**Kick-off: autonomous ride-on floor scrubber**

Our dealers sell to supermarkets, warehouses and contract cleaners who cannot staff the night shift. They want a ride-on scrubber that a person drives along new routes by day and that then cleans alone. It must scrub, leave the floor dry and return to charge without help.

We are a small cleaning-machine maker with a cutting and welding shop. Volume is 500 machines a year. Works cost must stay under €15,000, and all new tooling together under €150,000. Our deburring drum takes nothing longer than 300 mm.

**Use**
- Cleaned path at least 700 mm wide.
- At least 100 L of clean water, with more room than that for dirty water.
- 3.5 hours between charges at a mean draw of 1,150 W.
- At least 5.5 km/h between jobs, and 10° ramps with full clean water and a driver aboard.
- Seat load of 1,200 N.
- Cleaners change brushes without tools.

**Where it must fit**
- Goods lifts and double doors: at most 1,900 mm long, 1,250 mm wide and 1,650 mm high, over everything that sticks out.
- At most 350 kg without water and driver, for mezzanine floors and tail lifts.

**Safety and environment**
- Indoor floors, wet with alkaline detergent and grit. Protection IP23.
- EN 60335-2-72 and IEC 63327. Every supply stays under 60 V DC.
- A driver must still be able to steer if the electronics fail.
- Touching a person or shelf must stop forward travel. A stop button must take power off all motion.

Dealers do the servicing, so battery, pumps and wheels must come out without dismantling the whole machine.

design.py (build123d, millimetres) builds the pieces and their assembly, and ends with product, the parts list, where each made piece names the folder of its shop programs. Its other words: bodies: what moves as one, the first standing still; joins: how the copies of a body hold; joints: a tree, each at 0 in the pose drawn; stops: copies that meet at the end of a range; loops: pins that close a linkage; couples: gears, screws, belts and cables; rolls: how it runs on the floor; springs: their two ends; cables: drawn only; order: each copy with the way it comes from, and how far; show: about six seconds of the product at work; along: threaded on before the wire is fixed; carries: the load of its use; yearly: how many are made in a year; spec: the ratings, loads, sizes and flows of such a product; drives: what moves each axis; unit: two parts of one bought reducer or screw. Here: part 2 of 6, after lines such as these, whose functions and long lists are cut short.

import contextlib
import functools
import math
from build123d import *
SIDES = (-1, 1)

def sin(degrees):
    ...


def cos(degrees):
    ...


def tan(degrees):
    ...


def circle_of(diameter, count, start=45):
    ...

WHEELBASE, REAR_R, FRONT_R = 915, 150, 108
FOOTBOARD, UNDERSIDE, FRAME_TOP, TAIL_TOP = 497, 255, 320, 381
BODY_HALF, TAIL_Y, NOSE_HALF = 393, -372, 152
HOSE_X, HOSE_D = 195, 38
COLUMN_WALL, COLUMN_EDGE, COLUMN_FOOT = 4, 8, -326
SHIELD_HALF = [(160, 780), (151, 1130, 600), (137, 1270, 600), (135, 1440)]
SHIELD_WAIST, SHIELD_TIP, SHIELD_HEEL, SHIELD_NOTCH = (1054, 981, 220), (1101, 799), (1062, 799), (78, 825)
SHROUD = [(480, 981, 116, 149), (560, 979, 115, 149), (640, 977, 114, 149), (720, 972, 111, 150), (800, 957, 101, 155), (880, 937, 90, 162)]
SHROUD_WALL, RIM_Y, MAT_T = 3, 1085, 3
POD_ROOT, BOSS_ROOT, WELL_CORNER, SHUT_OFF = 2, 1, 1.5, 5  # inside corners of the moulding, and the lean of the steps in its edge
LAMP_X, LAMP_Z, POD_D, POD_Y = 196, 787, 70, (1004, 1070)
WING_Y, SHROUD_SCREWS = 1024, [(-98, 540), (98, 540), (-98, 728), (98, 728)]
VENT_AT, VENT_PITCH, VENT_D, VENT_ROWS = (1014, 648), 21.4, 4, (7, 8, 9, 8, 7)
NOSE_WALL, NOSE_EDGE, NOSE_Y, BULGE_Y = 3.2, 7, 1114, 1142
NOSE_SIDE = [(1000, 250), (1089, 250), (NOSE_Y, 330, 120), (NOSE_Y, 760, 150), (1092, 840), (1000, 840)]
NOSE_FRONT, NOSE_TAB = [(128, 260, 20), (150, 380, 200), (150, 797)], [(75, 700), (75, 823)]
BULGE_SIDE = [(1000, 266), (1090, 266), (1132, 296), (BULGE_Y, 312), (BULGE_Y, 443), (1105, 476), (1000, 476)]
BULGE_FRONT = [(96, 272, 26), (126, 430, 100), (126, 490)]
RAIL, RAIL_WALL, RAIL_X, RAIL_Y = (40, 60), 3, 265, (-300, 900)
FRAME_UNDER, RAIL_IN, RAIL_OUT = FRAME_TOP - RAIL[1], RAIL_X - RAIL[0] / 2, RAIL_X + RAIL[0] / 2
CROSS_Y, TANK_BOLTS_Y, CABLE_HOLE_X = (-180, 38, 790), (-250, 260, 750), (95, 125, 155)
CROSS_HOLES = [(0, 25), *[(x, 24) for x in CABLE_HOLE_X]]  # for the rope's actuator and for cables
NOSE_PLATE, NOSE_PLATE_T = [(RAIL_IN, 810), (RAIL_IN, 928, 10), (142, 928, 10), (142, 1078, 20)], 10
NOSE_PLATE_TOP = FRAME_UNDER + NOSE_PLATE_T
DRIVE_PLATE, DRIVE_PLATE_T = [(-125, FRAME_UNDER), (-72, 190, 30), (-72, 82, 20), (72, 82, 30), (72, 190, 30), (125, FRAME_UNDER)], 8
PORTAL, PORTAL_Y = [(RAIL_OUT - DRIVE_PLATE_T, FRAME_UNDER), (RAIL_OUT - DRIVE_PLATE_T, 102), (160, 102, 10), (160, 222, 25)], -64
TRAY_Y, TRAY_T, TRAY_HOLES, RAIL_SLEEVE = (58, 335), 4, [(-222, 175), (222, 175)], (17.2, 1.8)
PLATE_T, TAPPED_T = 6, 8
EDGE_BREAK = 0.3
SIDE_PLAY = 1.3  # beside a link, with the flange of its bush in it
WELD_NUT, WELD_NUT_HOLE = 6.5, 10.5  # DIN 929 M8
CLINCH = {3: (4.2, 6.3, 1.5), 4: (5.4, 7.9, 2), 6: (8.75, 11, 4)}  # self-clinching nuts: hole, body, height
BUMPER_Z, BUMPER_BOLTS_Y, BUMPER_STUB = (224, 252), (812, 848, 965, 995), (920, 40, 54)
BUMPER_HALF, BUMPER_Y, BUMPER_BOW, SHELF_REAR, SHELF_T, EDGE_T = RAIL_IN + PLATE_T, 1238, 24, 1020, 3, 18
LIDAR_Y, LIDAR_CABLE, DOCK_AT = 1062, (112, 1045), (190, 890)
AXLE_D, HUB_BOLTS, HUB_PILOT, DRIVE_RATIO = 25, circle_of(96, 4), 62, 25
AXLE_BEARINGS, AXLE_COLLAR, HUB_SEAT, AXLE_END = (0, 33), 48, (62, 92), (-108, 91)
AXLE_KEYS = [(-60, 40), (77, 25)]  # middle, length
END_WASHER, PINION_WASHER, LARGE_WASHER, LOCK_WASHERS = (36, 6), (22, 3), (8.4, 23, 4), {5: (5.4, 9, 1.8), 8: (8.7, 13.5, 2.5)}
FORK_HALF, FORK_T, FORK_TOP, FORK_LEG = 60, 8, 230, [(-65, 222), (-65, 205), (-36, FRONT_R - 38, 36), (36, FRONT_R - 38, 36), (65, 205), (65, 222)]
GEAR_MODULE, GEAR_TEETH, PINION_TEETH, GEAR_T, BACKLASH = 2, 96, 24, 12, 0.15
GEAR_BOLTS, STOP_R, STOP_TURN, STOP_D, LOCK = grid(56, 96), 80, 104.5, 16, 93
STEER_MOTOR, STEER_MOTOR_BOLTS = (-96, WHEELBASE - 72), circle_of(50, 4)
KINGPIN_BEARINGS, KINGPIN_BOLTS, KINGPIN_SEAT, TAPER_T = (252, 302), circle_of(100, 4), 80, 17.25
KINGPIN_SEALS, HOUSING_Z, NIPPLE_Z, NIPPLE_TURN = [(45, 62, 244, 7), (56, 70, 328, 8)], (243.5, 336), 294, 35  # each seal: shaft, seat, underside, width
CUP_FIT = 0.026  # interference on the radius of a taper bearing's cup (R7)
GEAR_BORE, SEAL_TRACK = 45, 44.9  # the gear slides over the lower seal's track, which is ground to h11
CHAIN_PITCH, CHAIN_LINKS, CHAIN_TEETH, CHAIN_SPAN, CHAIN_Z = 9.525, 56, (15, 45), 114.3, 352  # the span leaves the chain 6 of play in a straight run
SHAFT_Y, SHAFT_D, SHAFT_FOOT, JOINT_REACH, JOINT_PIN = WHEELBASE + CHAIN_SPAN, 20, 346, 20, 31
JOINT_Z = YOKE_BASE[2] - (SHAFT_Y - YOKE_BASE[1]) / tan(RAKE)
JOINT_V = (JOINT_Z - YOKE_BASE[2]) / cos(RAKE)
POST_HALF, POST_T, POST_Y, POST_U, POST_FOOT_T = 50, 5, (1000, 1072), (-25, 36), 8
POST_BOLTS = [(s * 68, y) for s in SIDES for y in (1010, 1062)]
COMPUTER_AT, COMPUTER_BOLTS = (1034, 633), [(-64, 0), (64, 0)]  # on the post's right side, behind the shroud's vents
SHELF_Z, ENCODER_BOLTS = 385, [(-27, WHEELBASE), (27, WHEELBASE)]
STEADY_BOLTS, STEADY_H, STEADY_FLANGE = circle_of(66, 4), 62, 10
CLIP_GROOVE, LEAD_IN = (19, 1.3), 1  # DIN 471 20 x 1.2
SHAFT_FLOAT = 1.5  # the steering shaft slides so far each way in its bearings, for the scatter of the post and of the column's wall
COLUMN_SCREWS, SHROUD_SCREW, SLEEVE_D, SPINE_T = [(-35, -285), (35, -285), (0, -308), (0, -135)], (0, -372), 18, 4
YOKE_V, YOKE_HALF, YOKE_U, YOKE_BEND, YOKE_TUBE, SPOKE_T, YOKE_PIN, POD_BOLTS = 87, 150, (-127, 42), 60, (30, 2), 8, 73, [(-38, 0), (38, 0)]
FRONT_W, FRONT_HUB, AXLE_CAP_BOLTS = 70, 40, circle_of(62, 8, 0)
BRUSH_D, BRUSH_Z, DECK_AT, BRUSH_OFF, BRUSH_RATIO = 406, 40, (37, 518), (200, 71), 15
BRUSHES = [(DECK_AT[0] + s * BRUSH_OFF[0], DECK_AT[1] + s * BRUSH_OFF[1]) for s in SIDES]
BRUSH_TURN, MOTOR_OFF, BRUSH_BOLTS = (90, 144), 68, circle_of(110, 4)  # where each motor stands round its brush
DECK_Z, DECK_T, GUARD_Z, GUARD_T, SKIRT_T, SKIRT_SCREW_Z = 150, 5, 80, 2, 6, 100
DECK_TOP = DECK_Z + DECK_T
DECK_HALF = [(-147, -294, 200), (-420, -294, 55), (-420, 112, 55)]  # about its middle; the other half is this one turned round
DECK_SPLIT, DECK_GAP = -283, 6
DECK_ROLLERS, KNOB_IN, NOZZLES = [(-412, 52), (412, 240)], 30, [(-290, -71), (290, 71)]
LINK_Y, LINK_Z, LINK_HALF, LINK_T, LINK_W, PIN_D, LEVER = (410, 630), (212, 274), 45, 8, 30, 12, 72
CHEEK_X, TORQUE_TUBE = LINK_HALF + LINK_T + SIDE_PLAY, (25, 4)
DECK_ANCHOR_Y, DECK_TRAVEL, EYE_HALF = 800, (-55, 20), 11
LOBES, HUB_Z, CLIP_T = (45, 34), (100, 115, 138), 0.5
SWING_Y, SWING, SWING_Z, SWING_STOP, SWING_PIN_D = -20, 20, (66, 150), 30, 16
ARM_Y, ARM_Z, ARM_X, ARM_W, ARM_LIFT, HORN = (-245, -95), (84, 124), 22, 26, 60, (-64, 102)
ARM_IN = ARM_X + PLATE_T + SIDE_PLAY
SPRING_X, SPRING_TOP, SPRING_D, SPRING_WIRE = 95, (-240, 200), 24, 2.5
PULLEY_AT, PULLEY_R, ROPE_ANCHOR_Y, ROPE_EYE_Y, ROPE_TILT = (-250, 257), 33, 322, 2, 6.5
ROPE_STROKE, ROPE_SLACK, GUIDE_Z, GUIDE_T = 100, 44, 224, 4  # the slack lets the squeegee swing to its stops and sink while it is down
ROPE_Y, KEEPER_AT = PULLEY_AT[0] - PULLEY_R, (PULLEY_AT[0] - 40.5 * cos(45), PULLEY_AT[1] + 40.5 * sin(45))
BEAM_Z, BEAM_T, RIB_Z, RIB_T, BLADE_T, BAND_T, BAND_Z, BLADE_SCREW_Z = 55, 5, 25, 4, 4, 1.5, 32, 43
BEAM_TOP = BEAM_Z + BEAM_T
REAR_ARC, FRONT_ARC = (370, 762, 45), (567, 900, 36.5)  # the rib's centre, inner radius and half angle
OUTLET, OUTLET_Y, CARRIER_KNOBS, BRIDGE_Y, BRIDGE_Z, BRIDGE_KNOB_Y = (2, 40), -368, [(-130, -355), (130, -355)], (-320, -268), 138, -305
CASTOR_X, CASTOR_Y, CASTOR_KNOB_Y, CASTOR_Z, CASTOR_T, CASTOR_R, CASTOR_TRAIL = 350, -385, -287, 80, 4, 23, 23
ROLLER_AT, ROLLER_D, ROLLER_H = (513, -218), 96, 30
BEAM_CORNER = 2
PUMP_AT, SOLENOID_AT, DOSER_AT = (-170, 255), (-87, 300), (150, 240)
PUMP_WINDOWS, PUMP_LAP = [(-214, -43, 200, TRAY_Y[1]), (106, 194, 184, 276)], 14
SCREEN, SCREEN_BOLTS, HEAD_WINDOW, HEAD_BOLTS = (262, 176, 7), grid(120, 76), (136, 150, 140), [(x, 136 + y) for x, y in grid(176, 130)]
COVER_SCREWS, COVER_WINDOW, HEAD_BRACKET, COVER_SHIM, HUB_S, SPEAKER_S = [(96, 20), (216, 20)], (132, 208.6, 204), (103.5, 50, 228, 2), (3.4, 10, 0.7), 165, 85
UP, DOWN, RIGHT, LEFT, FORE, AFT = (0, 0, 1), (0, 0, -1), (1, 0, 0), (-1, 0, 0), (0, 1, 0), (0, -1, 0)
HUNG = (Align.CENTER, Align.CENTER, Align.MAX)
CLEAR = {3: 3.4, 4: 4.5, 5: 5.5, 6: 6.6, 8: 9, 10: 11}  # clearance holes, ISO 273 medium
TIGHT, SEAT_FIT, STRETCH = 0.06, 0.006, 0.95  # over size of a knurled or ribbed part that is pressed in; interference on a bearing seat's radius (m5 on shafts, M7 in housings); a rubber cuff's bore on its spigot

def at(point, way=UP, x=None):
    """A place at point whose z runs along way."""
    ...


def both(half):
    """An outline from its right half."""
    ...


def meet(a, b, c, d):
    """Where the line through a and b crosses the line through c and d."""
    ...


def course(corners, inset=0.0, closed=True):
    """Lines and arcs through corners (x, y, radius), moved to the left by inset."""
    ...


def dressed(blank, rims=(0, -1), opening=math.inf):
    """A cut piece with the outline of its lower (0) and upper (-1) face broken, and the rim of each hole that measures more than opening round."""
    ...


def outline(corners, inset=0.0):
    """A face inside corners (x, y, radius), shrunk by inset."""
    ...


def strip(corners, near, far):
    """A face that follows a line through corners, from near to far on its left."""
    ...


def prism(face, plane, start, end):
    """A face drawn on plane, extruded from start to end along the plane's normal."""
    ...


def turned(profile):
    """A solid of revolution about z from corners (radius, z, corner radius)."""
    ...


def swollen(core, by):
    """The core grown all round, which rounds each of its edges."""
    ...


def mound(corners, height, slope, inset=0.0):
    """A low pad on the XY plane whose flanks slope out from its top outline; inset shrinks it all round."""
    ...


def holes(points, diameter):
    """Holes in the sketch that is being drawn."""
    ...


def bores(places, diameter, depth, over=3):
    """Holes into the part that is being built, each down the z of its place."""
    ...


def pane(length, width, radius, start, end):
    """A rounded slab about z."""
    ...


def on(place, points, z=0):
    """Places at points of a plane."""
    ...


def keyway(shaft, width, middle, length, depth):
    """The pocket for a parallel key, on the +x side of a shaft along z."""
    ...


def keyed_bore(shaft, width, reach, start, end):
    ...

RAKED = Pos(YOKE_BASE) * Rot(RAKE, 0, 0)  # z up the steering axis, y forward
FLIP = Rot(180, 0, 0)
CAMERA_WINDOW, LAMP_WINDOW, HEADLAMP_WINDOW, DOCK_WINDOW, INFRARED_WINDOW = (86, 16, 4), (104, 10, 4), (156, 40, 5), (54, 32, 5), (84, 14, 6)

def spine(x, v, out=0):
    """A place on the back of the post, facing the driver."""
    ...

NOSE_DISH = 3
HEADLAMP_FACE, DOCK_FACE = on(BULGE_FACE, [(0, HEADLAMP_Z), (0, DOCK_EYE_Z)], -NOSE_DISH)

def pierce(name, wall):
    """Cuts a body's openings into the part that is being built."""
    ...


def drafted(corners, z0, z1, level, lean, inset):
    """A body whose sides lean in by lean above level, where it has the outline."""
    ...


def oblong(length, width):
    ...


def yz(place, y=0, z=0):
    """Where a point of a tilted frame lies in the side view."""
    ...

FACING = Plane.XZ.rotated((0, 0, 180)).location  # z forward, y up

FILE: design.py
@functools.cache
def nose_body(inset=0):
    k = NOSE_EDGE
    with BuildPart() as body:
        for side, front, lean in ((NOSE_SIDE, NOSE_FRONT, 3), (NOSE_SIDE, NOSE_TAB, 3), (BULGE_SIDE, BULGE_FRONT, 12)):
            level = RIM_Y if lean == 3 else NOSE_Y
            core = prism(outline(side, k), Plane.YZ, -200, 200) & FACING * drafted(both(front), 1060, 1150, level, lean, k)
            add(swollen(core, k - inset))
        for face, (length, width, radius) in ((HEADLAMP_FACE, HEADLAMP_WINDOW), (DOCK_FACE, DOCK_WINDOW)):  # each lies in a bevelled dish
            floor = [(x, y, radius + 3) for x, y in both([(length / 2 + 3, -width / 2 - 3), (length / 2 + 3, width / 2 + 3)])]
            add(face * Pos(0, 0, NOSE_DISH) * FLIP * mound(floor, NOSE_DISH, 45, -inset), mode=Mode.SUBTRACT)
    return body.part


def make_nose_cover():
    with BuildPart() as cover:
        add(nose_body())
        add(nose_body(NOSE_WALL), mode=Mode.SUBTRACT)
        pierce("Nose cover", NOSE_WALL)
        split(bisect_by=Plane.XZ.offset(-RIM_Y), keep=Keep.BOTTOM)
    return cover.part


@functools.cache
def shroud_body(inset=0):
    with BuildPart() as body:
        sections = [Pos(0, 0, z) * outline(both([(half, rear, 26), (half + 1.5 * (rim - half), rear + 1.5 * (RIM_Y - rear))]), inset) for z, rear, half, rim in SHROUD]
        add(Solid.make_loft([s.outer_wire() for s in sections]))
        with BuildPart() as pods:
            add(FACING * Pos(0, LAMP_Z) * drafted(oblong(2 * LAMP_X + POD_D, POD_D), POD_Y[0] + inset, 1110, POD_Y[1], -1, inset))
            fillet(pods.edges().group_by(Axis.Y)[0], 28 - inset)
        fillet([e for e in body.edges(Select.NEW) if e.center().Y < RIM_Y], POD_ROOT + inset)
    return body.part


@functools.cache
def shroud_limits(drop=0):
    """What is left between the mat, the nose cover, the lamp bezels and the upper column; drop lowers the foot at the rim."""
    foot, rim = FOOTBOARD + MAT_T, RIM_Y - 0.4
    heel = SHIELD_HEEL[0] - 1, SHIELD_HEEL[1] - 1
    beside = lambda y: SHIELD_HALF[0][0] + 3 + (y - heel[0]) * tan(SHUT_OFF)
    with BuildPart() as limits:
        add(prism(outline([(rim, foot - drop), (rim, heel[1] - 1), heel, (*yz(RAKED, 59, COLUMN_FOOT - 0.6), 22), yz(RAKED, -120, COLUMN_FOOT - 0.6), (870, foot + 2.5)]), Plane.YZ, -300, 300))
        for s in SIDES:
            add(prism(outline([*[(s * beside(y), y) for y in POD_Y], *[(s * 300, y) for y in POD_Y[::-1]]]), Plane.XY, 700, 1000))
            mouth = [(s * x, z) for x, z in ((NOSE_HALF + 1, LAMP_Z - POD_D / 2 - 1), (320, LAMP_Z - POD_D / 2 - 1), (320, 1020), (NOSE_HALF + 1, 1020))]
            add(Plane.XZ.location * drafted(mouth, -1200, -POD_Y[1], -POD_Y[1], SHUT_OFF, 0), mode=Mode.SUBTRACT)
    return limits.part


def shroud_wells(diameter, end, draft, edge=0):
    """Cones along y at the shroud's four screws, that end at end."""
    return [FACING * Pos(-x, z) * turned([(0, 940), (diameter / 2 + (end - 940) * tan(draft), 940), (diameter / 2, end, edge), (0, end)]) for x, z in SHROUD_SCREWS]


@functools.cache
def shroud_room():
    """The inside of the shroud, between its screw bosses."""
    with BuildPart() as room:
        add(shroud_body(SHROUD_WALL))
        add(shroud_wells(20, WING_Y, 1), mode=Mode.SUBTRACT)
        fillet(room.edges(Select.NEW), BOSS_ROOT)
    return room.part


def shroud_screw_holes():
    return shroud_wells(15, WING_Y - SHROUD_WALL, 1, WELL_CORNER) + shroud_wells(9, WING_Y + 1, 1)


def shroud_vents():
    """Places on both flanks, square to them."""
    _, rear, half, rim = SHROUD[2]
    lean, middle = math.degrees(math.atan2(rim - half, RIM_Y - rear)), half + (rim - half) * (VENT_AT[0] - rear) / (RIM_Y - rear)
    return [at((s * middle, *VENT_AT), (s * cos(lean), -sin(lean), 0)) * Pos((i - 2) * VENT_PITCH / 2 + s * 8, (j - (n - 1) / 2) * VENT_PITCH, 2) for s in SIDES for i, n in enumerate(VENT_ROWS) for j in range(n)]


@functools.cache
def shroud_as_moulded():
    with BuildPart() as shroud:
        add(shroud_body())
        add(shroud_room(), mode=Mode.SUBTRACT)
        add(shroud_limits(), mode=Mode.INTERSECT)
        add(shroud_screw_holes(), mode=Mode.SUBTRACT)
    return shroud.part


PEDAL_HOLE = at((140, 1045, FOOTBOARD + 12), RIGHT)  # for the cable of the pedal


def make_column_shroud():
    with BuildPart() as shroud:
        add(shroud_as_moulded())
        bores(shroud_vents(), VENT_D, 9)
        bores([spine(*SHROUD_SCREW, 14)], SLEEVE_D, 10)
        bores([PEDAL_HOLE], 6, 14)
    return shroud.part


# ---------------------------------------------------------------- frame
def box_tube(width, height, wall, start, end):
    """Rectangular hollow section along y."""
    with BuildPart() as tube:
        with BuildSketch(Plane.XZ.offset(-end)):
            RectangleRounded(width, height, wall + 1.5)
            RectangleRounded(width - 2 * wall, height - 2 * wall, 1.5, mode=Mode.SUBTRACT)
        extrude(amount=end - start)
    return tube.part


def make_frame_rail():
    with BuildPart() as rail:
        add(box_tube(*RAIL, RAIL_WALL, *RAIL_Y))
        bores(on(Pos(), [(0, y) for y in TANK_BOLTS_Y], RAIL[1] / 2), RAIL_SLEEVE[0] + 0.2, RAIL[1] + 1)
    return rail.part


def round_tube(outside, wall, length):
    with BuildPart() as tube:
        with BuildSketch():
            Circle(outside / 2)
            Circle(outside / 2 - wall, mode=Mode.SUBTRACT)
        extrude(amount=length)
    return tube.part


def make_rail_sleeve():
    """Keeps a tank bolt from crushing the rail; the bolt floats 2.8 each way, for the moulding's scatter and its growth with heat."""
    return round_tube(*RAIL_SLEEVE, RAIL[1])


def make_cross_member():
    with BuildPart() as member:
        add(box_tube(*RAIL, RAIL_WALL, -RAIL_IN, RAIL_IN))
        for x, diameter in CROSS_HOLES:
            bores([at((RAIL[0] / 2, -x, 0), RIGHT)], diameter, RAIL[0] + 1)
    return member.part


STOP_PEGS = [(-s * STOP_R * sin(STOP_TURN), WHEELBASE + STOP_R * cos(STOP_TURN)) for s in SIDES]
DOCK_BOLTS, PLATE_CABLES = [(DOCK_AT[0] + s * 25, DOCK_AT[1]) for s in SIDES], [(DOCK_AT[0], DOCK_AT[1] - 22), LIDAR_CABLE]


def steering_blank():
    with BuildPart() as plate:
        with BuildSketch():
            add(outline(both(NOSE_PLATE)))
            holes([(0, WHEELBASE)], KINGPIN_SEAT + 0.4)
            holes([(x, WHEELBASE + y) for x, y in KINGPIN_BOLTS] + POST_BOLTS, 8)
            holes([STEER_MOTOR], 36.4)
            holes([(STEER_MOTOR[0] + x, STEER_MOTOR[1] + y) for x, y in STEER_MOTOR_BOLTS], CLEAR[5])
            holes(STOP_PEGS, STOP_D + 0.3)
            holes(DOCK_BOLTS, 6)
            holes(PLATE_CABLES, 16)
        extrude(amount=NOSE_PLATE_T)
    return plate.part


def make_steering_plate():
    return dressed(steering_blank())


def make_stop_peg():
    with BuildPart() as peg:
        Cylinder(STOP_D / 2, 25, align=HUNG)
    return peg.part


def make_drive_plate():
    with BuildPart() as plate:
        with BuildSketch():
            add(outline(DRIVE_PLATE))
            holes([(0, REAR_R)], HUB_PILOT + 0.4)
            holes([(y, REAR_R + z) for y, z in HUB_BOLTS], CLEAR[8])
        extrude(amount=DRIVE_PLATE_T)
    return plate.part


def portal_blank():
    with BuildPart() as plate:
        with BuildSketch():
            add(outline(both(PORTAL)))
            with Locations(*[(s * 218, 180) for s in SIDES]):
                RectangleRounded(60, 90, 15, mode=Mode.SUBTRACT)
        extrude(amount=PLATE_T)
    return plate.part


def make_portal_plate():
    return dressed(portal_blank())


def make_swing_hanger():
    with BuildPart() as plate:
        with BuildSketch():
            add(outline(both([(45, SWING_Z[0] - 18, 10), (80, FRAME_UNDER - 20, 40), (80, FRAME_TOP - 8, 5)])))
            holes([(0, FRAME_TOP - RAIL[1] / 2)], 28)
        extrude(amount=8)
    return plate.part


def make_swing_lug():
    with BuildPart() as lug:
        with BuildSketch():
            add(outline(both([(18, -20, 16), (32, SWING_STOP)])))
            holes([(0, 0)], SWING_PIN_D + 0.2)
        extrude(amount=8)
    return lug.part


def make_deck_hanger():
    rear, y = CROSS_Y[2] - RAIL[0] / 2, LINK_Y[1]
    with BuildPart() as plate:
        with BuildSketch():
            add(outline([(rear, FRAME_UNDER + 2), (rear, FRAME_TOP - 4), (y - 22, FRAME_TOP - 4, 20), (y - 22, LINK_Z[0] - 20, 18), (y + 30, LINK_Z[0] - 20, 18), (y + 62, FRAME_UNDER + 2, 20)]))
            holes([(y, z) for z in LINK_Z], PIN_D + 0.2)
        extrude(amount=PLATE_T)
    return plate.part


def make_actuator_lug():
    """Its hole is the origin; it stands on the face below."""
    rise = LINK_Z[1] + LEVER - FRAME_TOP
    with BuildPart() as lug:
        with BuildSketch():
            add(outline([(-26, -rise), (8, -rise), (16, 14, 12), (-14, 14, 12)]))
            holes([(0, 0)], PIN_D + 0.2)
        extrude(amount=PLATE_T)
    return lug.part


ROPE_Z = PULLEY_AT[1] + PULLEY_R
TRAY_TOP = FRAME_UNDER + 6
SADDLE_Y, SADDLE_BOLTS, FOOT_BOLTS = ROPE_ANCHOR_Y - 165, 28, [(-34, 0), (34, 0)]


def make_rope_lug():
    with BuildPart() as lug:
        with BuildSketch():
            add(outline([(-22, TRAY_TOP - ROPE_Z), (12, TRAY_TOP - ROPE_Z), (13, 13, 12), (-13, 13, 12)]))
            holes([(0, 0)], PIN_D + 0.2)
        extrude(amount=PLATE_T)
    return lug.part


def pump_plate_bolts(k):
    x0, x1, y0, y1 = PUMP_WINDOWS[k]
    return [(x, y) for x in (x0 - PUMP_LAP / 2, x1 + PUMP_LAP / 2) for y in (y0 + 16, y1 - 16)]


def make_pump_tray():
    with BuildPart() as tray:
        with BuildSketch():
            add(outline(both([(RAIL_IN, TRAY_Y[0]), (RAIL_IN, TRAY_Y[1])])))
            for k, (x0, x1, y0, y1) in enumerate(PUMP_WINDOWS):
                edge = 0 if y1 == TRAY_Y[1] else 6
                add(outline([(x0, y0, 6), (x1, y0, 6), (x1, y1, edge), (x0, y1, edge)]), mode=Mode.SUBTRACT)
                holes(pump_plate_bolts(k), 5)
            holes([(s * SADDLE_BOLTS, SADDLE_Y) for s in SIDES], 4)
            holes(TRAY_HOLES, 20)  # drive motor cables
        extrude(amount=TRAY_T)
    return dressed(tray.part, opening=200)  # hands reach through the pumps' windows


def pump_plate(k, feet):
    x0, x1, y0, y1 = PUMP_WINDOWS[k]
    with BuildPart() as plate:
        with BuildSketch():
            add(outline([(x, y, 6) for x, y in ((x0 - PUMP_LAP, y0), (x1 + PUMP_LAP, y0), (x1 + PUMP_LAP, y1), (x0 - PUMP_LAP, y1))]))
            holes(pump_plate_bolts(k), CLEAR[5])
            holes([(x + i, y + j) for x, y in feet for i, j in FOOT_BOLTS], 4)
        extrude(amount=TRAY_T)
    return plate.part


def make_pump_plate():
    return pump_plate(0, (PUMP_AT, SOLENOID_AT))


def make_doser_plate():
    return pump_plate(1, (DOSER_AT,))


def make_actuator_saddle():
    top = ROPE_Z + 16.5 - TRAY_TOP
    with BuildPart() as saddle:
        with BuildSketch(Plane.XZ):
            add(strip([(-35, 0), (-18.7, 0, 4), (-18.7, top, 2), (18.7, top, 2), (18.7, 0, 4), (35, 0)], 0, 2))
        extrude(amount=9, both=True)
        bores(on(Pos(), [(s * SADDLE_BOLTS, 0) for s in SIDES], 2), CLEAR[4], 3)
    return saddle.part


def make_pulley_cheek():
    rear, foot = CROSS_Y[0] - RAIL[0] / 2, GUIDE_Z + GUIDE_T
    with BuildPart() as cheek:
        with BuildSketch():
            add(outline([(rear, FRAME_UNDER + 2), (rear, FRAME_TOP - 6), (ROPE_Y - 8, FRAME_TOP - 20, 20), (ROPE_Y - 8, foot), (ROPE_Y + 10, foot), (PULLEY_AT[0] + 25, PULLEY_AT[1] - 18, 16)]))
            holes([PULLEY_AT], PIN_D + 0.2)
            holes([KEEPER_AT], CLEAR[6])  # a screw here keeps the slack rope in the groove
        extrude(amount=PLATE_T)
    return cheek.part


def make_guide_plate():
    with BuildPart() as plate:
        with BuildSketch():
            RectangleRounded(2 * (EYE_HALF + PLATE_T) + 6, 22, 4)
            holes([(0, 0)], PIN_D + 2)
        extrude(amount=GUIDE_T)
    return plate.part


def make_spring_tab():
    y, z = SPRING_TOP
    with BuildPart() as tab:
        with BuildSketch():
            add(outline([(CROSS_Y[0] - RAIL[0] / 2, FRAME_TOP - 10), (y - 16, FRAME_TOP - 10, 10), (y - 16, z - 12, 8), (y + 8, z - 12, 6), (y + 8, z + 25, 10), (CROSS_Y[0] - RAIL[0] / 2, FRAME_UNDER + 2)]))
            holes([SPRING_TOP], 8)
        extrude(amount=3)
    return tab.part


# ---------------------------------------------------------------- bumper
BUMPER_MID = sum(BUMPER_Z) / 2
BOW = [(-RAIL_IN, BUMPER_Y), (-130, BUMPER_Y + BUMPER_BOW, 400), (130, BUMPER_Y + BUMPER_BOW, 400), (RAIL_IN, BUMPER_Y)]
EDGE_BOLTS, LIDAR_FEET = (-75, 0, 75), [(-14, LIDAR_Y), (14, LIDAR_Y)]


def make_bumper_hanger():
    with BuildPart() as plate:
        with BuildSketch():
            add(outline([(742, FRAME_UNDER), (742, BUMPER_Z[0] - 3, 5), (1012, BUMPER_Z[0] - 3, 5), (1012, BUMPER_Z[1]), (925, BUMPER_Z[1]), (920, FRAME_UNDER)]))
            holes([(y, BUMPER_MID) for y in BUMPER_BOLTS_Y], 8)
        extrude(amount=TAPPED_T)
    return plate.part


def make_bumper_arm():
    with BuildPart() as arm:
        with BuildSketch():
            add(outline([(795, BUMPER_Z[0], 5), (BUMPER_Y - 6, BUMPER_Z[0]), (BUMPER_Y - 6, BUMPER_Z[1]), (795, BUMPER_Z[1], 5)]))
            holes([(y, BUMPER_MID) for y in BUMPER_BOLTS_Y], CLEAR[8])
        extrude(amount=PLATE_T)
    return dressed(arm.part)


def make_bumper_shelf():
    with BuildPart() as shelf:
        with BuildSketch():
            add(outline([(-RAIL_IN, SHELF_REAR), *BOW, (RAIL_IN, SHELF_REAR)]))
            holes(LIDAR_FEET, CLEAR[3])
            holes([LIDAR_CABLE], 12)
        extrude(amount=SHELF_T)
    return shelf.part


def make_bumper_bow():
    with BuildPart() as bow:
        with BuildSketch():
            add(strip(BOW, -3, 0))
        extrude(amount=BUMPER_Z[1] - BUMPER_Z[0] - SHELF_T)
        bores([at((x, BUMPER_Y + BUMPER_BOW, 12), FORE) for x in EDGE_BOLTS], CLEAR[5], 4)
    return bow.part


def make_bumper_stub():
    with BuildPart() as stub:
        add(box_tube(BUMPER_STUB[1], BUMPER_STUB[1], RAIL_WALL, 0, BUMPER_STUB[2]))
    return stub.part


# ---------------------------------------------------------------- turned pieces: corners (radius, z) of half the section
def pin_section(diameter, grip, groove, clip):
    """A headed pin from under its head down, with the groove for a DIN 6799 clip."""
    r, end = diameter / 2 - 0.02, -grip - clip - 3.5
    return [(0, end), (r - 0.8, end), (r, end + 0.8), (r, -grip - clip), (groove / 2, -grip - clip), (groove / 2, -grip), (r, -grip), (r, 0), (r + 3, 0), (r + 3, 2.5), (r + 2.5, 3), (0, 3)]


def ring_section(bore, outside, start, end, edge=0.5):
    return [(bore / 2 + edge, start), (outside / 2 - edge, start), (outside / 2, start + edge), (outside / 2, end - edge), (outside / 2 - edge, end), (bore / 2 + edge, end), (bore / 2, end - edge), (bore / 2, start + edge)]


def sleeve_section(length):
    return [(CLEAR[6] / 2, 0), (SLEEVE_D / 2 - 0.5, 0), (SLEEVE_D / 2 - 0.05, 0.5), (SLEEVE_D / 2 - 0.05, length), (6.5, length), (6.5, 3), (CLEAR[6] / 2, 3)]

LINK_GRIP, ARM_GRIP, EYE_GRIP, SWING_GRIP = 2 * (CHEEK_X + PLATE_T) + 0.4, 2 * (ARM_IN + PLATE_T) + 0.4, 2 * (EYE_HALF + PLATE_T) + 0.4, SWING_Z[1] - SWING_Z[0] + 16.4 + 2 * SIDE_PLAY
KINGPIN_NUT, CONE_SEAT = KINGPIN_BEARINGS[1] + TAPER_T, KINGPIN_BEARINGS[0] + 16
PEG_GROOVE = SPRING_X - ARM_IN - PLATE_T
NOSE_BLOCK = NOSE_Y - NOSE_WALL - WING_Y - POST_T
SECTIONS = {
    "Axle housing": [(26.5, -4), (30.5, -4), (HUB_PILOT / 2, -3.5), (HUB_PILOT / 2, 0), (58, 0), (58, 10), (36, 10), (36, 57), (35, 58), (26.5, 58), (26 - SEAT_FIT, 57.5), (26 - SEAT_FIT, AXLE_BEARINGS[1]), (23, AXLE_BEARINGS[1]), (23, 15), (26 - SEAT_FIT, 15), (26 - SEAT_FIT, -3.5)],
    "Rear axle": [(0, AXLE_END[0] + 22), (4, AXLE_END[0] + 22), (4, AXLE_END[0]), (11.5, AXLE_END[0]), (AXLE_D / 2, AXLE_END[0] + 1), (AXLE_D / 2, -1.3), (11.95, -1.3), (11.95, 0), (AXLE_D / 2 + SEAT_FIT, 0), (AXLE_D / 2 + SEAT_FIT, AXLE_COLLAR), (15.5, AXLE_COLLAR), (16, AXLE_COLLAR + 0.5),
                  (16, HUB_SEAT[0]), (AXLE_D / 2, HUB_SEAT[0]), (AXLE_D / 2, AXLE_END[1] - 1), (11.5, AXLE_END[1]), (4, AXLE_END[1]), (4, AXLE_END[1] - 22), (0, AXLE_END[1] - 22)],
    "Axle spacer": ring_section(AXLE_D + 0.3, 32, 15, AXLE_BEARINGS[1]),
    "Kingpin": [(0, FORK_TOP - FORK_T + 3), (14.9, FORK_TOP - FORK_T + 3), (14.9, FORK_TOP), (SEAL_TRACK / 2, FORK_TOP), (SEAL_TRACK / 2, KINGPIN_BEARINGS[0] - 2), (21.5, KINGPIN_BEARINGS[0]), (15 + SEAT_FIT, KINGPIN_BEARINGS[0]), (15 + SEAT_FIT, CONE_SEAT),
                (15, CONE_SEAT), (15, KINGPIN_NUT + 8), (14, KINGPIN_NUT + 9), (12.5, KINGPIN_NUT + 9), (12.5, CHAIN_Z + 4), (11.5, CHAIN_Z + 5), (6, CHAIN_Z + 5), (6, SHELF_Z + 35.5), (5.5, SHELF_Z + 36), (0, SHELF_Z + 36)],
    "Kingpin housing": [(31.5, HOUSING_Z[0]), (39, HOUSING_Z[0]), (KINGPIN_SEAT / 2, HOUSING_Z[0] + 1), (KINGPIN_SEAT / 2, NOSE_PLATE_TOP), (60, NOSE_PLATE_TOP), (60, NOSE_PLATE_TOP + 10), (40, NOSE_PLATE_TOP + 10), (40, HOUSING_Z[1] - 1), (39, HOUSING_Z[1]),
                        (35.5, HOUSING_Z[1]), (35 - SEAT_FIT, HOUSING_Z[1] - 0.5), (35 - SEAT_FIT, KINGPIN_SEALS[1][2]), (31.5, KINGPIN_SEALS[1][2]), (31 - CUP_FIT, KINGPIN_SEALS[1][2] - 0.5),
                        (31 - CUP_FIT, KINGPIN_BEARINGS[1]), (27.5, KINGPIN_BEARINGS[1]), (27.5, KINGPIN_BEARINGS[0] + TAPER_T), (31 - CUP_FIT, KINGPIN_BEARINGS[0] + TAPER_T), (31 - CUP_FIT, HOUSING_Z[0] + 0.5)],
    "Shaft housing": [(21.5, 0), (38.5, 0), (39, 0.5), (39, STEADY_FLANGE - 0.5), (38.5, STEADY_FLANGE), (27, STEADY_FLANGE), (27, STEADY_H - 1), (26, STEADY_H), (21.5, STEADY_H), (21 - SEAT_FIT, STEADY_H - 0.5), (21 - SEAT_FIT, STEADY_H - 12), (18.5, STEADY_H - 12), (18.5, 12), (21 - SEAT_FIT, 12), (21 - SEAT_FIT, 0.5)],
    "Yoke hub": [(SHAFT_D / 2 + 0.5, STEADY_H), (13, STEADY_H), (13, STEADY_H + 1), (24.5, STEADY_H + 1), (25, STEADY_H + 1.5), (25, YOKE_V - SPOKE_T / 2 - 0.5), (24.5, YOKE_V - SPOKE_T / 2),
                 (SHAFT_D / 2 + 0.5, YOKE_V - SPOKE_T / 2), (SHAFT_D / 2 + 0.025, YOKE_V - SPOKE_T / 2 - 0.5), (SHAFT_D / 2 + 0.025, STEADY_H + 0.5)],
    # The axle is shorter than its stack, so that the screws clamp spacers, inner rings and distance tube
    "Front axle": [(5, -51.5), (9.5, -51.5), (10, -51), (10, 51), (9.5, 51.5), (5, 51.5), (5, 28), (0, 28), (0, -28), (5, -28)],
    "Distance tube": ring_section(20.3, 28, 14 - FRONT_HUB, FRONT_HUB - 14),
    "Shaft spacer": ring_section(20.3, 26, 12, STEADY_H - 12),
    "Wheel spacer": ring_section(20.3, 28, 0, FORK_HALF - FORK_T - FRONT_HUB),
    "Link pin": pin_section(PIN_D, LINK_GRIP, 9, 1.15),
    "Arm pin": pin_section(PIN_D, ARM_GRIP, 9, 1.15),
    "Eye pin": pin_section(PIN_D, EYE_GRIP, 9, 1.15),
    "Swing pin": pin_section(SWING_PIN_D, SWING_GRIP, 12, 1.35),
    "Swing hub": ring_section(18, 30, SWING_Z[0], SWING_Z[1]),
    "Spring peg": [(0, 0), (7, 0), (7, PEG_GROOVE - 3), (5, PEG_GROOVE - 3), (5, PEG_GROOVE + 3), (7, PEG_GROOVE + 3), (7, PEG_GROOVE + 6.5), (6.5, PEG_GROOVE + 7), (0, PEG_GROOVE + 7)],
    "Strut pin": [(0, 0), (6, 0), (6, 5), (3.98, 5), (3.98, 15.4), (3, 15.4), (3, 16.15), (3.98, 16.15), (3.98, 18.5), (3.5, 19), (0, 19)],
    "Rope pulley": [(PIN_D / 2 + 0.1, -10.5), (35.5, -10.5), (36, -10), (36, -2), (PULLEY_R - 1.5, -2), (PULLEY_R - 1.5, 2), (36, 2), (36, 10), (35.5, 10.5), (PIN_D / 2 + 0.1, 10.5)],
    "Rope guide": [(4.25, GUIDE_T - 1), (5.25, GUIDE_T), (6.6, GUIDE_T), (7.04, GUIDE_T - 0.5), (7.04, 0), (10, 0), (10, -4), (8, -4), (6.2, -3.5), (4.8, -2.2), (4.25, -0.4)],
    "Brush hub": [(10, HUB_Z[0]), (LOBES[0] - 2, HUB_Z[0]), (LOBES[0], HUB_Z[0] + 4), (LOBES[0], HUB_Z[1]), (26, HUB_Z[1]), (26, HUB_Z[2] - 1), (25, HUB_Z[2]), (10.5, HUB_Z[2]), (10, HUB_Z[2] - 0.5)],
    "Column sleeve": sleeve_section(14),
    "Long column sleeve": sleeve_section(21),
    "Nose block": [(4.5, 0), (11, 0), (11, NOSE_BLOCK), (0, NOSE_BLOCK), (0, 15), (4.5, 15)],
    "Hose spigot": [(12, -8), (15.5, -8), (16, -7.5), (16, 0), (22, 0), (22, 3), (16, 3), (16, 21), (15, 22), (12, 22)],
}


def revolved(name):
    """Turns a section of the list in the part that is being built."""
    add(turned(SECTIONS[name]))


def make_axle_housing():
    with BuildPart() as housing:
        revolved("Axle housing")
        bores(on(Pos(), HUB_BOLTS, 10), CLEAR[8], 11)
    return housing.part


def make_rear_axle():
    with BuildPart() as axle:
        revolved("Rear axle")
        add([keyway(AXLE_D, 8, middle, length, 4) for middle, length in AXLE_KEYS], mode=Mode.SUBTRACT)  # DIN 6885 A
    return axle.part


KINGPIN_KEY, SHAFT_KEY = (CHAIN_Z - 10, 20), (CHAIN_Z + 10, 20)


def make_kingpin():
    with BuildPart() as pin:
        revolved("Kingpin")
        add(keyway(25, 8, *KINGPIN_KEY, 4), mode=Mode.SUBTRACT)  # DIN 6885 A
    return pin.part


NIPPLE = at((40 * sin(NIPPLE_TURN), 40 * cos(NIPPLE_TURN), NIPPLE_Z), (sin(NIPPLE_TURN), cos(NIPPLE_TURN), 0))  # it points past the post, at the nose cover


def make_kingpin_housing():
    with BuildPart() as housing:
        revolved("Kingpin housing")
        bores(on(Pos(), KINGPIN_BOLTS, NOSE_PLATE_TOP + 10), CLEAR[8], 11)
        bores([NIPPLE], 6, 14)
    return housing.part


def make_shaft_housing():
    with BuildPart() as housing:
        revolved("Shaft housing")
        bores(on(Pos(), STEADY_BOLTS, STEADY_FLANGE), CLEAR[5], STEADY_FLANGE + 1)
    return housing.part


def make_yoke_hub():
    with BuildPart() as hub:
        revolved("Yoke hub")
        bores([at((25, 0, YOKE_PIN), RIGHT)], 6, 51)
    return hub.part


def lobed(grow=0.0):
    """The brush coupling: three lobes."""
    with BuildSketch() as lobes:
        Circle(LOBES[0] + grow)
        holes(circle_of(2 * (LOBES[1] + 30), 3, 60), 2 * (30 - grow))
    return lobes.sketch.face()


def make_brush_hub():
    with BuildPart() as hub:
        revolved("Brush hub")
        bores(on(Pos(), circle_of(2 * (LOBES[1] + 30), 3, 60), HUB_Z[1]), 60, 20)
        add(keyed_bore(20, 6, 12.8, HUB_Z[0], HUB_Z[2]), mode=Mode.SUBTRACT)  # DIN 6885
    return hub.part


def thick_washer(outside, thick, screw):
    with BuildPart() as washer:
        with BuildSketch():
            Circle(outside / 2)
            holes([(0, 0)], CLEAR[screw])
        extrude(amount=thick)
    return washer.part


def make_end_washer():
    return thick_washer(*END_WASHER, 8)


def make_pinion_washer():
    return thick_washer(*PINION_WASHER, 5)


def make_axle_spacer():
    with BuildPart() as spacer:
        revolved("Axle spacer")
    return spacer.part


def make_front_axle():
    with BuildPart() as axle:
        revolved("Front axle")
    return axle.part


def make_distance_tube():
    with BuildPart() as tube:
        revolved("Distance tube")
    return tube.part


def make_shaft_spacer():
    with BuildPart() as spacer:
        revolved("Shaft spacer")
    return spacer.part


def make_wheel_spacer():
    with BuildPart() as spacer:
        revolved("Wheel spacer")
    return spacer.part


def make_link_pin():
    with BuildPart() as pin:
        revolved("Link pin")
    return pin.part


def make_arm_pin():
    with BuildPart() as pin:
        revolved("Arm pin")
    return pin.part


def make_eye_pin():
    with BuildPart() as pin:
        revolved("Eye pin")
    return pin.part


def make_swing_pin():
    with BuildPart() as pin:
        revolved("Swing pin")
    return pin.part


def make_swing_hub():
    with BuildPart() as hub:
        revolved("Swing hub")
    return hub.part


def make_spring_peg():
    with BuildPart() as peg:
        revolved("Spring peg")
    return peg.part


def make_strut_pin():
    with BuildPart() as pin:
        revolved("Strut pin")
    return pin.part


def make_rope_pulley():
    with BuildPart() as pulley:
        revolved("Rope pulley")
    return pulley.part


def make_rope_guide():
    """Its bell mouth leads the rope square into the pulley, however the squeegee has swung."""
    with BuildPart() as guide:
        revolved("Rope guide")
    return guide.part


def make_column_sleeve():
    with BuildPart() as sleeve:
        revolved("Column sleeve")
    return sleeve.part


def make_long_column_sleeve():
    with BuildPart() as sleeve:
        revolved("Long column sleeve")
    return sleeve.part


def make_nose_block():
    with BuildPart() as boss:
        revolved("Nose block")
    return boss.part


def make_hose_spigot():
    with BuildPart() as spigot:
        revolved("Hose spigot")
    return spigot.part


# ---------------------------------------------------------------- steering
def make_fork_crown():
    with BuildPart() as crown:
        with BuildSketch(Plane.XY.offset(FORK_TOP - FORK_T)):
            RectangleRounded(2 * FORK_HALF - FORK_T, 2 * FORK_LEG[-1][0], 2)
            holes([(0, 0)], 30)
            holes(GEAR_BOLTS, 8)
        extrude(amount=FORK_T)
    return crown.part


def make_fork_leg():
    with BuildPart() as leg:
        with BuildSketch():
            add(outline(FORK_LEG))
            with Locations((0, FRONT_R)):
                holes([(0, 0)], CLEAR[10])
                holes(AXLE_CAP_BOLTS[1::2], 4)
        extrude(amount=FORK_T)
    return leg.part


def make_axle_cap():
    with BuildPart() as cap:
        with BuildSketch():
            Circle(37)
            holes([(0, 0)], CLEAR[10])
            holes(AXLE_CAP_BOLTS, CLEAR[4])
        extrude(amount=3)
    return cap.part


def spur(teeth):
    """Involute teeth, 20 degrees, one on +x."""
    pitch = GEAR_MODULE * teeth / 2
    base, root, tip = pitch * cos(20), pitch - 1.25 * GEAR_MODULE, pitch + GEAR_MODULE
    involute = lambda r: math.tan(a := math.acos(min(1, base / r))) - a
    half = lambda r: math.pi / 2 / teeth - BACKLASH / 2 / pitch + involute(pitch) - involute(r)
    radii, edges = [max(base, root) + (tip - max(base, root)) * k / 4 for k in range(5)], []
    for k in range(teeth):
        spot = lambda r, a: Vector(r * math.cos(a + math.tau * k / teeth), r * math.sin(a + math.tau * k / teeth))
        rise, fall = [spot(r, -half(r)) for r in radii], [spot(r, half(r)) for r in radii[::-1]]
        edges += [Edge.make_three_point_arc(*rise[::2]), Edge.make_three_point_arc(rise[-1], spot(tip, 0), fall[0]), Edge.make_three_point_arc(*fall[::2]),
                  Edge.make_three_point_arc(spot(root, half(root)), spot(root, math.pi / teeth), spot(root, math.tau / teeth - half(root)))]
        if base > root:
            edges += [Edge.make_line(spot(root, -half(root)), rise[0]), Edge.make_line(fall[-1], spot(root, half(root)))]
    return Face(Wire(edges))


MESH_TURN = math.degrees(math.atan2(STEER_MOTOR[1] - WHEELBASE, STEER_MOTOR[0]))  # where the pinion stands round the gear


def gear_blank(teeth=False):
    with BuildPart() as gear:
        with BuildSketch():
            add(spur(GEAR_TEETH)) if teeth else Circle(GEAR_MODULE * (GEAR_TEETH + 2) / 2)
            holes([(0, 0)], GEAR_BORE)
            holes(GEAR_BOLTS, CLEAR[8])
            holes([(0, STOP_R)], 8)
        extrude(amount=GEAR_T)
    return gear.part


def make_steering_gear():
    return gear_blank(teeth=True)


def make_steering_pinion():
    with BuildPart() as pinion:
        with BuildSketch():
            add(spur(PINION_TEETH))
        extrude(amount=GEAR_T + 2)
        add(keyed_bore(14, 5, 9.3, 0, GEAR_T + 2), mode=Mode.SUBTRACT)  # DIN 6885
    return pinion.part


# each shaft: its ends, and the lower edge of each circlip's groove; the yoke's hub bears on the upper bearing in place of a second clip
SHAFTS = {"Steering shaft": (SHAFT_FOOT, JOINT_Z - JOINT_REACH, (SHELF_Z + PLATE_T - CLIP_GROOVE[1] - SHAFT_FLOAT, SHELF_Z + PLATE_T + STEADY_H + SHAFT_FLOAT)), "Yoke shaft": (JOINT_V + JOINT_REACH, YOKE_V + SPOKE_T / 2 - 1, (-CLIP_GROOVE[1],))}


def shaft_section(name):
    (start, end, grooves), r, (root, wide) = SHAFTS[name], SHAFT_D / 2, CLIP_GROOVE
    return [(0, start), (r - LEAD_IN, start), (r, start + LEAD_IN), *[corner for z in grooves for corner in ((r, z), (root / 2, z), (root / 2, z + wide), (r, z + wide))], (r, end - LEAD_IN), (r - LEAD_IN, end), (0, end)]


def make_steering_shaft():
    with BuildPart() as shaft:
        add(turned(shaft_section("Steering shaft")))
        add(keyway(SHAFT_D, 6, *SHAFT_KEY, 3.5), mode=Mode.SUBTRACT)  # DIN 6885 A
        bores([at((SHAFT_D / 2, 0, JOINT_Z - JOINT_PIN), RIGHT)], 6, SHAFT_D + 1)
    return shaft.part


def make_yoke_shaft():
    with BuildPart() as shaft:
        add(turned(shaft_section("Yoke shaft")))
        bores([at((0, SHAFT_D / 2, JOINT_V + JOINT_PIN), FORE), at((SHAFT_D / 2, 0, YOKE_PIN), RIGHT)], 6, SHAFT_D + 1)
    return shaft.part


YOKE_PATH = [(-YOKE_HALF, YOKE_U[1]), (-YOKE_HALF, YOKE_U[0], YOKE_BEND), (YOKE_HALF, YOKE_U[0], YOKE_BEND), (YOKE_HALF, YOKE_U[1])]


def make_yoke_rim():
    with BuildPart() as rim:
        with BuildSketch(Plane((*YOKE_PATH[0], 0), z_dir=AFT)):
            Circle(YOKE_TUBE[0] / 2)
            Circle(YOKE_TUBE[0] / 2 - YOKE_TUBE[1], mode=Mode.SUBTRACT)
        sweep(path=course(YOKE_PATH, closed=False))
    return rim.part


def make_yoke_spoke():
    with BuildPart() as spoke:
        with BuildSketch():
            add(outline(both([(45, -32, 15), (60, -14, 20), (YOKE_HALF - YOKE_TUBE[0] / 2, -14), (YOKE_HALF - YOKE_TUBE[0] / 2, 26), (60, 26, 20), (45, 34, 15)])))
            holes([(0, 0)], SHAFT_D + 0.5)
            holes(POD_BOLTS, CLEAR[5])
        extrude(amount=SPOKE_T)
    return spoke.part


POST_TOP = -COLUMN_WALL - PLATE_T
POST_BASE = NOSE_PLATE_TOP + POST_FOOT_T


def make_post_side():
    rear, front = [(yz(RAKED, u, POST_TOP), yz(RAKED, u, -500)) for u in POST_U]
    knees = [meet(*line, (y, 0), (y, 1)) for line, y in zip((rear, front), POST_Y)]
    with BuildPart() as side:
        with BuildSketch():
            add(outline([(POST_Y[0], POST_BASE), (POST_Y[1], POST_BASE), (*knees[1], 100), front[0], rear[0], (*knees[0], 100)]))
            holes([(SHAFT_Y, JOINT_Z - JOINT_PIN)], 14)  # to drive the joint's lower pin
            holes([(COMPUTER_AT[0], COMPUTER_AT[1] + z) for z, _ in COMPUTER_BOLTS], 4)
        extrude(amount=POST_T)
    return side.part


def make_post_foot():
    with BuildPart() as foot:
        with BuildSketch():
            add(outline(both([(82, POST_Y[0] - 3, 5), (82, POST_Y[1] + 4, 5)])))
            holes(POST_BOLTS, CLEAR[8])
        extrude(amount=POST_FOOT_T)
    return foot.part


def make_post_shelf():
    with BuildPart() as shelf:
        with BuildSketch():
            add(outline(both([(36, WHEELBASE - 25, 15), (POST_HALF, POST_Y[0] - 10, 10), (POST_HALF, POST_Y[1])])))
            holes([(0, SHAFT_Y)], 34)
            holes([(x, SHAFT_Y + y) for x, y in STEADY_BOLTS], 5)
            holes([(0, WHEELBASE)], 16)
            holes(ENCODER_BOLTS, 4)
        extrude(amount=PLATE_T)
    return shelf.part


def make_post_web():
    with BuildPart() as web:
        with BuildSketch():
            add(outline(both([(POST_HALF, SHELF_Z + 85), (POST_HALF, 600)])))
        extrude(amount=SPINE_T)
    return web.part


def make_post_spine():
    with BuildPart() as plate:
        with BuildSketch():
            add(outline(both([(POST_HALF + POST_T - 3, -400, 3), (POST_HALF + POST_T - 3, POST_TOP)])))
            holes([*COLUMN_SCREWS, SHROUD_SCREW], CLINCH[6][0])
        extrude(amount=SPINE_T)
    return plate.part


def make_post_cap():
    with BuildPart() as cap:
        with BuildSketch():
            add(outline(both([(POST_HALF + POST_T, POST_U[0] - SPINE_T - 1, 6), (POST_HALF + POST_T, POST_U[1], 6)])))
            holes([(0, 0)], 25)
            holes(STEADY_BOLTS, 5)
        extrude(amount=PLATE_T)
    return cap.part


def make_post_wing():
    """Its hole is the origin."""
    root = POST_HALF + POST_T - SHROUD_SCREWS[1][0]
    with BuildPart() as wing:
        with BuildSketch():
            add(outline([(root, -22), (12, -12, 10), (12, 12, 10), (root, 22)]))
            holes([(0, 0)], CLEAR[6])
        extrude(amount=POST_T)
    return wing.part


def make_lamp_bezel():
    """Its hole is the origin, x points outward."""
    inner, step = NOSE_HALF - LAMP_X, SHIELD_HALF[0][0] + 2 - LAMP_X
    with BuildPart() as bezel:
        with BuildSketch():
            add(outline([(inner + 3, -POD_D / 2), (POD_D / 2, -POD_D / 2, POD_D / 2), (POD_D / 2, POD_D / 2, POD_D / 2), (step, POD_D / 2), (step, 9), (inner + 3, 9)]))
            holes([(0, 0)], 22.3)
        extrude(amount=3)
    return bezel.part


SENSOR_HUB_BOLTS, SPEAKER_BOLTS = [(-66, HUB_S), (66, HUB_S)], [(-34, SPEAKER_S), (34, SPEAKER_S)]


def make_head_bracket():
    half, start, end, t = HEAD_BRACKET
    with BuildPart() as bracket:
        with BuildSketch(Plane.XZ.offset(-end)):
            add(strip([(-half, 30), (-half, 0, 2 * t), (half, 0, 2 * t), (half, 30)], 0, t))
        extrude(amount=end - start)
        bores(on(Pos(), HEAD_BOLTS, t), CLEAR[4], t + 1)
        bores(on(Pos(), SENSOR_HUB_BOLTS + SPEAKER_BOLTS, t), CLINCH[3][0], t + 1)
        add(Pos(0, 124) * pane(130, 18, 5, -1, 3), mode=Mode.SUBTRACT)  # cables
        bores([at((half, y, z), RIGHT) for y, z in COVER_SCREWS], CLINCH[3][0], 2 * half + 1)
    return bracket.part


# ---------------------------------------------------------------- brush deck, about its own middle
DECK_OUTLINE = [*DECK_HALF, *[(-x, -y, r) for x, y, r in DECK_HALF]]


def along(a, b, x):
    return x, a[1] + (b[1] - a[1]) * (x - a[0]) / (b[0] - a[0])


GUARD_PATH = [along(*DECK_OUTLINE[0:2], DECK_SPLIT), *DECK_OUTLINE[1:3], along(*DECK_OUTLINE[2:4], DECK_SPLIT)]
BAND_PATH = [along(*DECK_OUTLINE[2:4], DECK_SPLIT + DECK_GAP), DECK_OUTLINE[3], along(*DECK_OUTLINE[3:5], -DECK_SPLIT - DECK_GAP)]


def skirt_screws(path, spots):
    """Places on the outside of a guard: which straight, and how far along it."""
    ways = [(Vector(*b[:2]) - Vector(*a[:2])).normalized() for a, b in zip(path, path[1:])]
    return [at(Vector(*path[k][:2], SKIRT_SCREW_Z) + ways[k] * far, (-ways[k].Y, ways[k].X, 0)) for k, far in spots]


GUARD_SCREWS = skirt_screws(GUARD_PATH, [(0, 50), *[(1, 85 + 84 * k) for k in range(4)], (2, 100)])
BAND_SCREWS = skirt_screws(BAND_PATH, [*[(0, 40 + 110 * k) for k in range(4)], (1, 95)])
GUARD_LUGS = [p * Pos(0, DECK_Z - SKIRT_SCREW_Z, -GUARD_T - KNOB_IN) * Rot(-90, 0, 0) for p in skirt_screws(GUARD_PATH, [(0, 27), (2, 115)])]  # under the plate; -y points to the guard
DECK_KNOBS = [(s * p.position.X, s * p.position.Y) for s in SIDES for p in GUARD_LUGS]


def brush_seat(k):
    """On the floor under a brush, x toward its motor."""
    return Pos(*BRUSHES[k]) * Rot(0, 0, BRUSH_TURN[k])


def make_deck_plate():
    with BuildPart() as plate:
        with BuildSketch() as plan:
            add(outline(DECK_OUTLINE))
            with Locations(*DECK_ROLLERS):
                Circle(24)
            fillet([v for v in plan.vertices() if abs(v.X) < 430 and min(math.dist((v.X, v.Y), ear) for ear in DECK_ROLLERS) < 25], 2)  # where the rollers' ears meet the outline
            holes(DECK_ROLLERS, WELD_NUT_HOLE)
            holes(DECK_KNOBS, CLEAR[8])
            holes(NOZZLES, 12.5)
            for k in range(2):
                seat = Pos(-DECK_AT[0], -DECK_AT[1]) * brush_seat(k)
                holes([seat], 60.5)
                holes(on(seat, BRUSH_BOLTS), CLEAR[8])
        extrude(amount=DECK_T)
    return dressed(plate.part)


def deck_wall(path, screws):
    with BuildPart() as wall:
        with BuildSketch(Plane.XY.offset(GUARD_Z)):
            add(strip(path, -GUARD_T, 0))
        extrude(amount=DECK_Z - GUARD_Z)
        bores(screws, CLEAR[4], GUARD_T + 1)
    return wall.part


def make_side_guard():
    with BuildPart() as guard:
        add(deck_wall(GUARD_PATH, GUARD_SCREWS))
        levels, upright = guard.edges().group_by(Axis.Z), guard.edges().filter_by(Axis.Z).sort_by(Axis.X)
        chamfer([*levels[0], *levels[-1], *upright[-4:]], EDGE_BREAK)  # both ends lie farthest in
    return guard.part


def make_deck_band():
    with BuildPart() as band:
        add(deck_wall(BAND_PATH, BAND_SCREWS))
        upright = band.edges().filter_by(Axis.Z).sort_by(Axis.X)
        chamfer([*band.edges().group_by(Axis.Z)[0], *upright[:2], *upright[-2:]], EDGE_BREAK)
    return band.part


def make_guard_lug():
    with BuildPart() as lug:
        with BuildSketch():
            add(outline(both([(20, -KNOB_IN), (12, 12, 8)])))
            holes([(0, 0)], 8)
        extrude(amount=-TAPPED_T)
    return lug.part


def make_deck_tower():
    y = LINK_Y[0]
    with BuildPart() as tower:
        with BuildSketch():
            add(outline([(y - 28, DECK_TOP), (y + 90, DECK_TOP), (y + 90, DECK_TOP + 15), (y + 20, LINK_Z[0], 30), (y + 18, LINK_Z[1] + 16, 15), (y - 20, LINK_Z[1] + 16, 15)]))
            holes([(y, z) for z in LINK_Z], PIN_D + 0.2)
        extrude(amount=PLATE_T)
    return tower.part


def make_deck_link():
    """Its front hole is the origin."""
    long = LINK_Y[1] - LINK_Y[0]
    with BuildPart() as link:
        with BuildSketch():
            with Locations((-long / 2, 0)):
                SlotCenterToCenter(long, LINK_W)
            holes([(0, 0), (-long, 0)], PIN_D + 2)
        extrude(amount=LINK_T)
    return link.part


def make_torque_tube():
    with BuildPart() as tube:
        with BuildSketch():
            Circle(TORQUE_TUBE[0] / 2)
            Circle(TORQUE_TUBE[0] / 2 - TORQUE_TUBE[1], mode=Mode.SUBTRACT)
        extrude(amount=LINK_HALF, both=True)
    return tube.part


def make_lift_lever():
    with BuildPart() as lever:
        with BuildSketch():
            add(outline(both([(22, -21, 19), (13, LEVER + 13, 12)])))
            holes([(0, 0)], TORQUE_TUBE[0] + 0.2)
            holes([(0, LEVER)], PIN_D + 0.2)
        extrude(amount=PLATE_T)
    return lever.part


# ---------------------------------------------------------------- squeegee
ARM_LONG = ARM_Y[1] - ARM_Y[0]
CARRIER_TOP = BEAM_TOP + PLATE_T
BEAM_KNOBS = CARRIER_KNOBS + [(s * CASTOR_X, CASTOR_KNOB_Y) for s in SIDES]


def make_swing_yoke():
    """Ties the cheeks to the hub; its two front edges are the swing's stops."""
    wide, nose = 42, SWING_STOP - 0.05
    with BuildPart() as yoke:
        with BuildSketch():
            add(outline(both([(ARM_X, -52), (ARM_X, -8), (wide, -8, 5), (wide, (nose - wide * sin(SWING)) / cos(SWING)), (0, nose / cos(SWING), nose)])))
            holes([(0, 0)], 30.2)
        extrude(amount=PLATE_T)
    return yoke.part


def make_swing_cheek():
    with BuildPart() as cheek:
        with BuildSketch():
            add(outline([(SWING_Y - 8, SWING_Z[0] + 4), (SWING_Y - 8, SWING_Z[1] - 8), (ARM_Y[1] - 15, SWING_Z[1] - 8, 12), (ARM_Y[1] - 15, SWING_Z[0] + 4, 12)]))
            holes([(ARM_Y[1], z) for z in ARM_Z], PIN_D + 0.2)
        extrude(amount=PLATE_T)
    return cheek.part


def squeegee_link(horn):
    """Its front hole is the origin."""
    with BuildPart() as link:
        with BuildSketch():
            with Locations((-ARM_LONG / 2, 0)):
                SlotCenterToCenter(ARM_LONG, ARM_W)
            if horn:
                reach = Vector(HORN[0] - ARM_Y[1], HORN[1] - ARM_Z[0])
                SlotCenterPoint(reach / 2, reach, ARM_W - 4)
            holes([(0, 0), (-ARM_LONG, 0)], PIN_D + 2)
        extrude(amount=PLATE_T)
    return link.part


def make_upper_arm():
    return squeegee_link(horn=False)


def make_lower_arm():
    return squeegee_link(horn=True)


def make_arm_tie():
    with BuildPart() as tie:
        Cylinder(8, 2 * ARM_IN)
    return tie.part


def make_carrier_cheek():
    """Joins the rear ends of the arms; its tail carries the pitch screw."""
    with BuildPart() as cheek:
        with BuildSketch():
            add(outline([(ARM_Y[0] + 14, ARM_Z[0] - 14, 12), (ARM_Y[0] + 14, BRIDGE_Z, 12), (BRIDGE_Y[0], BRIDGE_Z), (BRIDGE_Y[0], BRIDGE_Z - 22, 5), (BRIDGE_Y[1], BRIDGE_Z - 22, 5), (ARM_Y[0] - 14, ARM_Z[0] - 14, 12)]))
            holes([(ARM_Y[0], z) for z in ARM_Z], PIN_D + 0.2)
        extrude(amount=PLATE_T)
    return cheek.part


def make_carrier_lug():
    """The carrier plate tilts on the lower pin."""
    with BuildPart() as lug:
        with BuildSketch():
            add(outline([(ARM_Y[0] + 14, CARRIER_TOP), (ARM_Y[0] + 14, ARM_Z[0] + 13, 12), (BRIDGE_Y[0] - 8, ARM_Z[0] + 13, 8), (BRIDGE_Y[0] - 8, CARRIER_TOP)]))
            holes([(ARM_Y[0], ARM_Z[0])], PIN_D + 0.2)
        extrude(amount=PLATE_T)
    return lug.part


def make_carrier_bridge():
    with BuildPart() as bridge:
        with BuildSketch():
            add(outline(both([(ARM_X + 3, y, 3) for y in BRIDGE_Y])))
            holes([(0, BRIDGE_KNOB_Y)], 10)  # room for 2 degrees of pitch
            with Locations((0, (BRIDGE_KNOB_Y + ROPE_Y) / 2)):  # the rope's stop drops through that hole, which the screw then fills, and slides along here
                SlotCenterToCenter(ROPE_Y - BRIDGE_KNOB_Y, 4.5, rotation=90, mode=Mode.SUBTRACT)
        extrude(amount=PLATE_T)
    return bridge.part


def make_carrier_plate():
    x, y = CARRIER_KNOBS[1]
    with BuildPart() as plate:
        with BuildSketch():
            add(outline(both([(40, -338, 15), (75, y - 18, 10), (x + 35, y - 18, 15), (x + 35, -310, 20), (45, ARM_Y[0] + 4, 15)])))
            holes([(0, BRIDGE_KNOB_Y)], WELD_NUT_HOLE)
            with Locations(*[(s * x, y - 20) for s in SIDES]):  # open slots: the beam breaks away
                SlotCenterToCenter(40, CLEAR[8], rotation=90, mode=Mode.SUBTRACT)
        extrude(amount=PLATE_T)
    return dressed(plate.part)


def on_arc(arc, radius, turn):
    return radius * sin(turn), arc[0] - radius * cos(turn)


def beam_blank():
    outer, inner = REAR_ARC[1] + RIB_T + BLADE_T + BAND_T + 1, FRONT_ARC[1] - BLADE_T - BAND_T - 1
    with BuildPart() as beam:
        with BuildSketch() as plan:
            with BuildLine():
                rear = ThreePointArc(*[on_arc(REAR_ARC, outer, k * REAR_ARC[2]) for k in (-1, 0, 1)])
                front = ThreePointArc(*[on_arc(FRONT_ARC, inner, k * (FRONT_ARC[2] + 0.3)) for k in (-1, 0, 1)])
                Line(rear @ 0, front @ 0)
                Line(rear @ 1, front @ 1)
            make_face()
            rollers = [(s * ROLLER_AT[0], ROLLER_AT[1]) for s in SIDES]
            with Locations(*rollers):
                Circle(26)
            fillet(plan.vertices(), BEAM_CORNER)
            holes([*rollers, *BEAM_KNOBS], WELD_NUT_HOLE)
            holes([(0, OUTLET_Y)], HOSE_D - 4)
        extrude(amount=BEAM_T)
    return beam.part


def make_squeegee_beam():
    return dressed(beam_blank())


def blade_turns(arc, count):
    return [(arc[2] - 1.5) * (2 * k / (count - 1) - 1) for k in range(count)]


def radial(arc, radius, turn, z):
    return at((*on_arc(arc, radius, turn), z), (sin(turn), -cos(turn), 0))
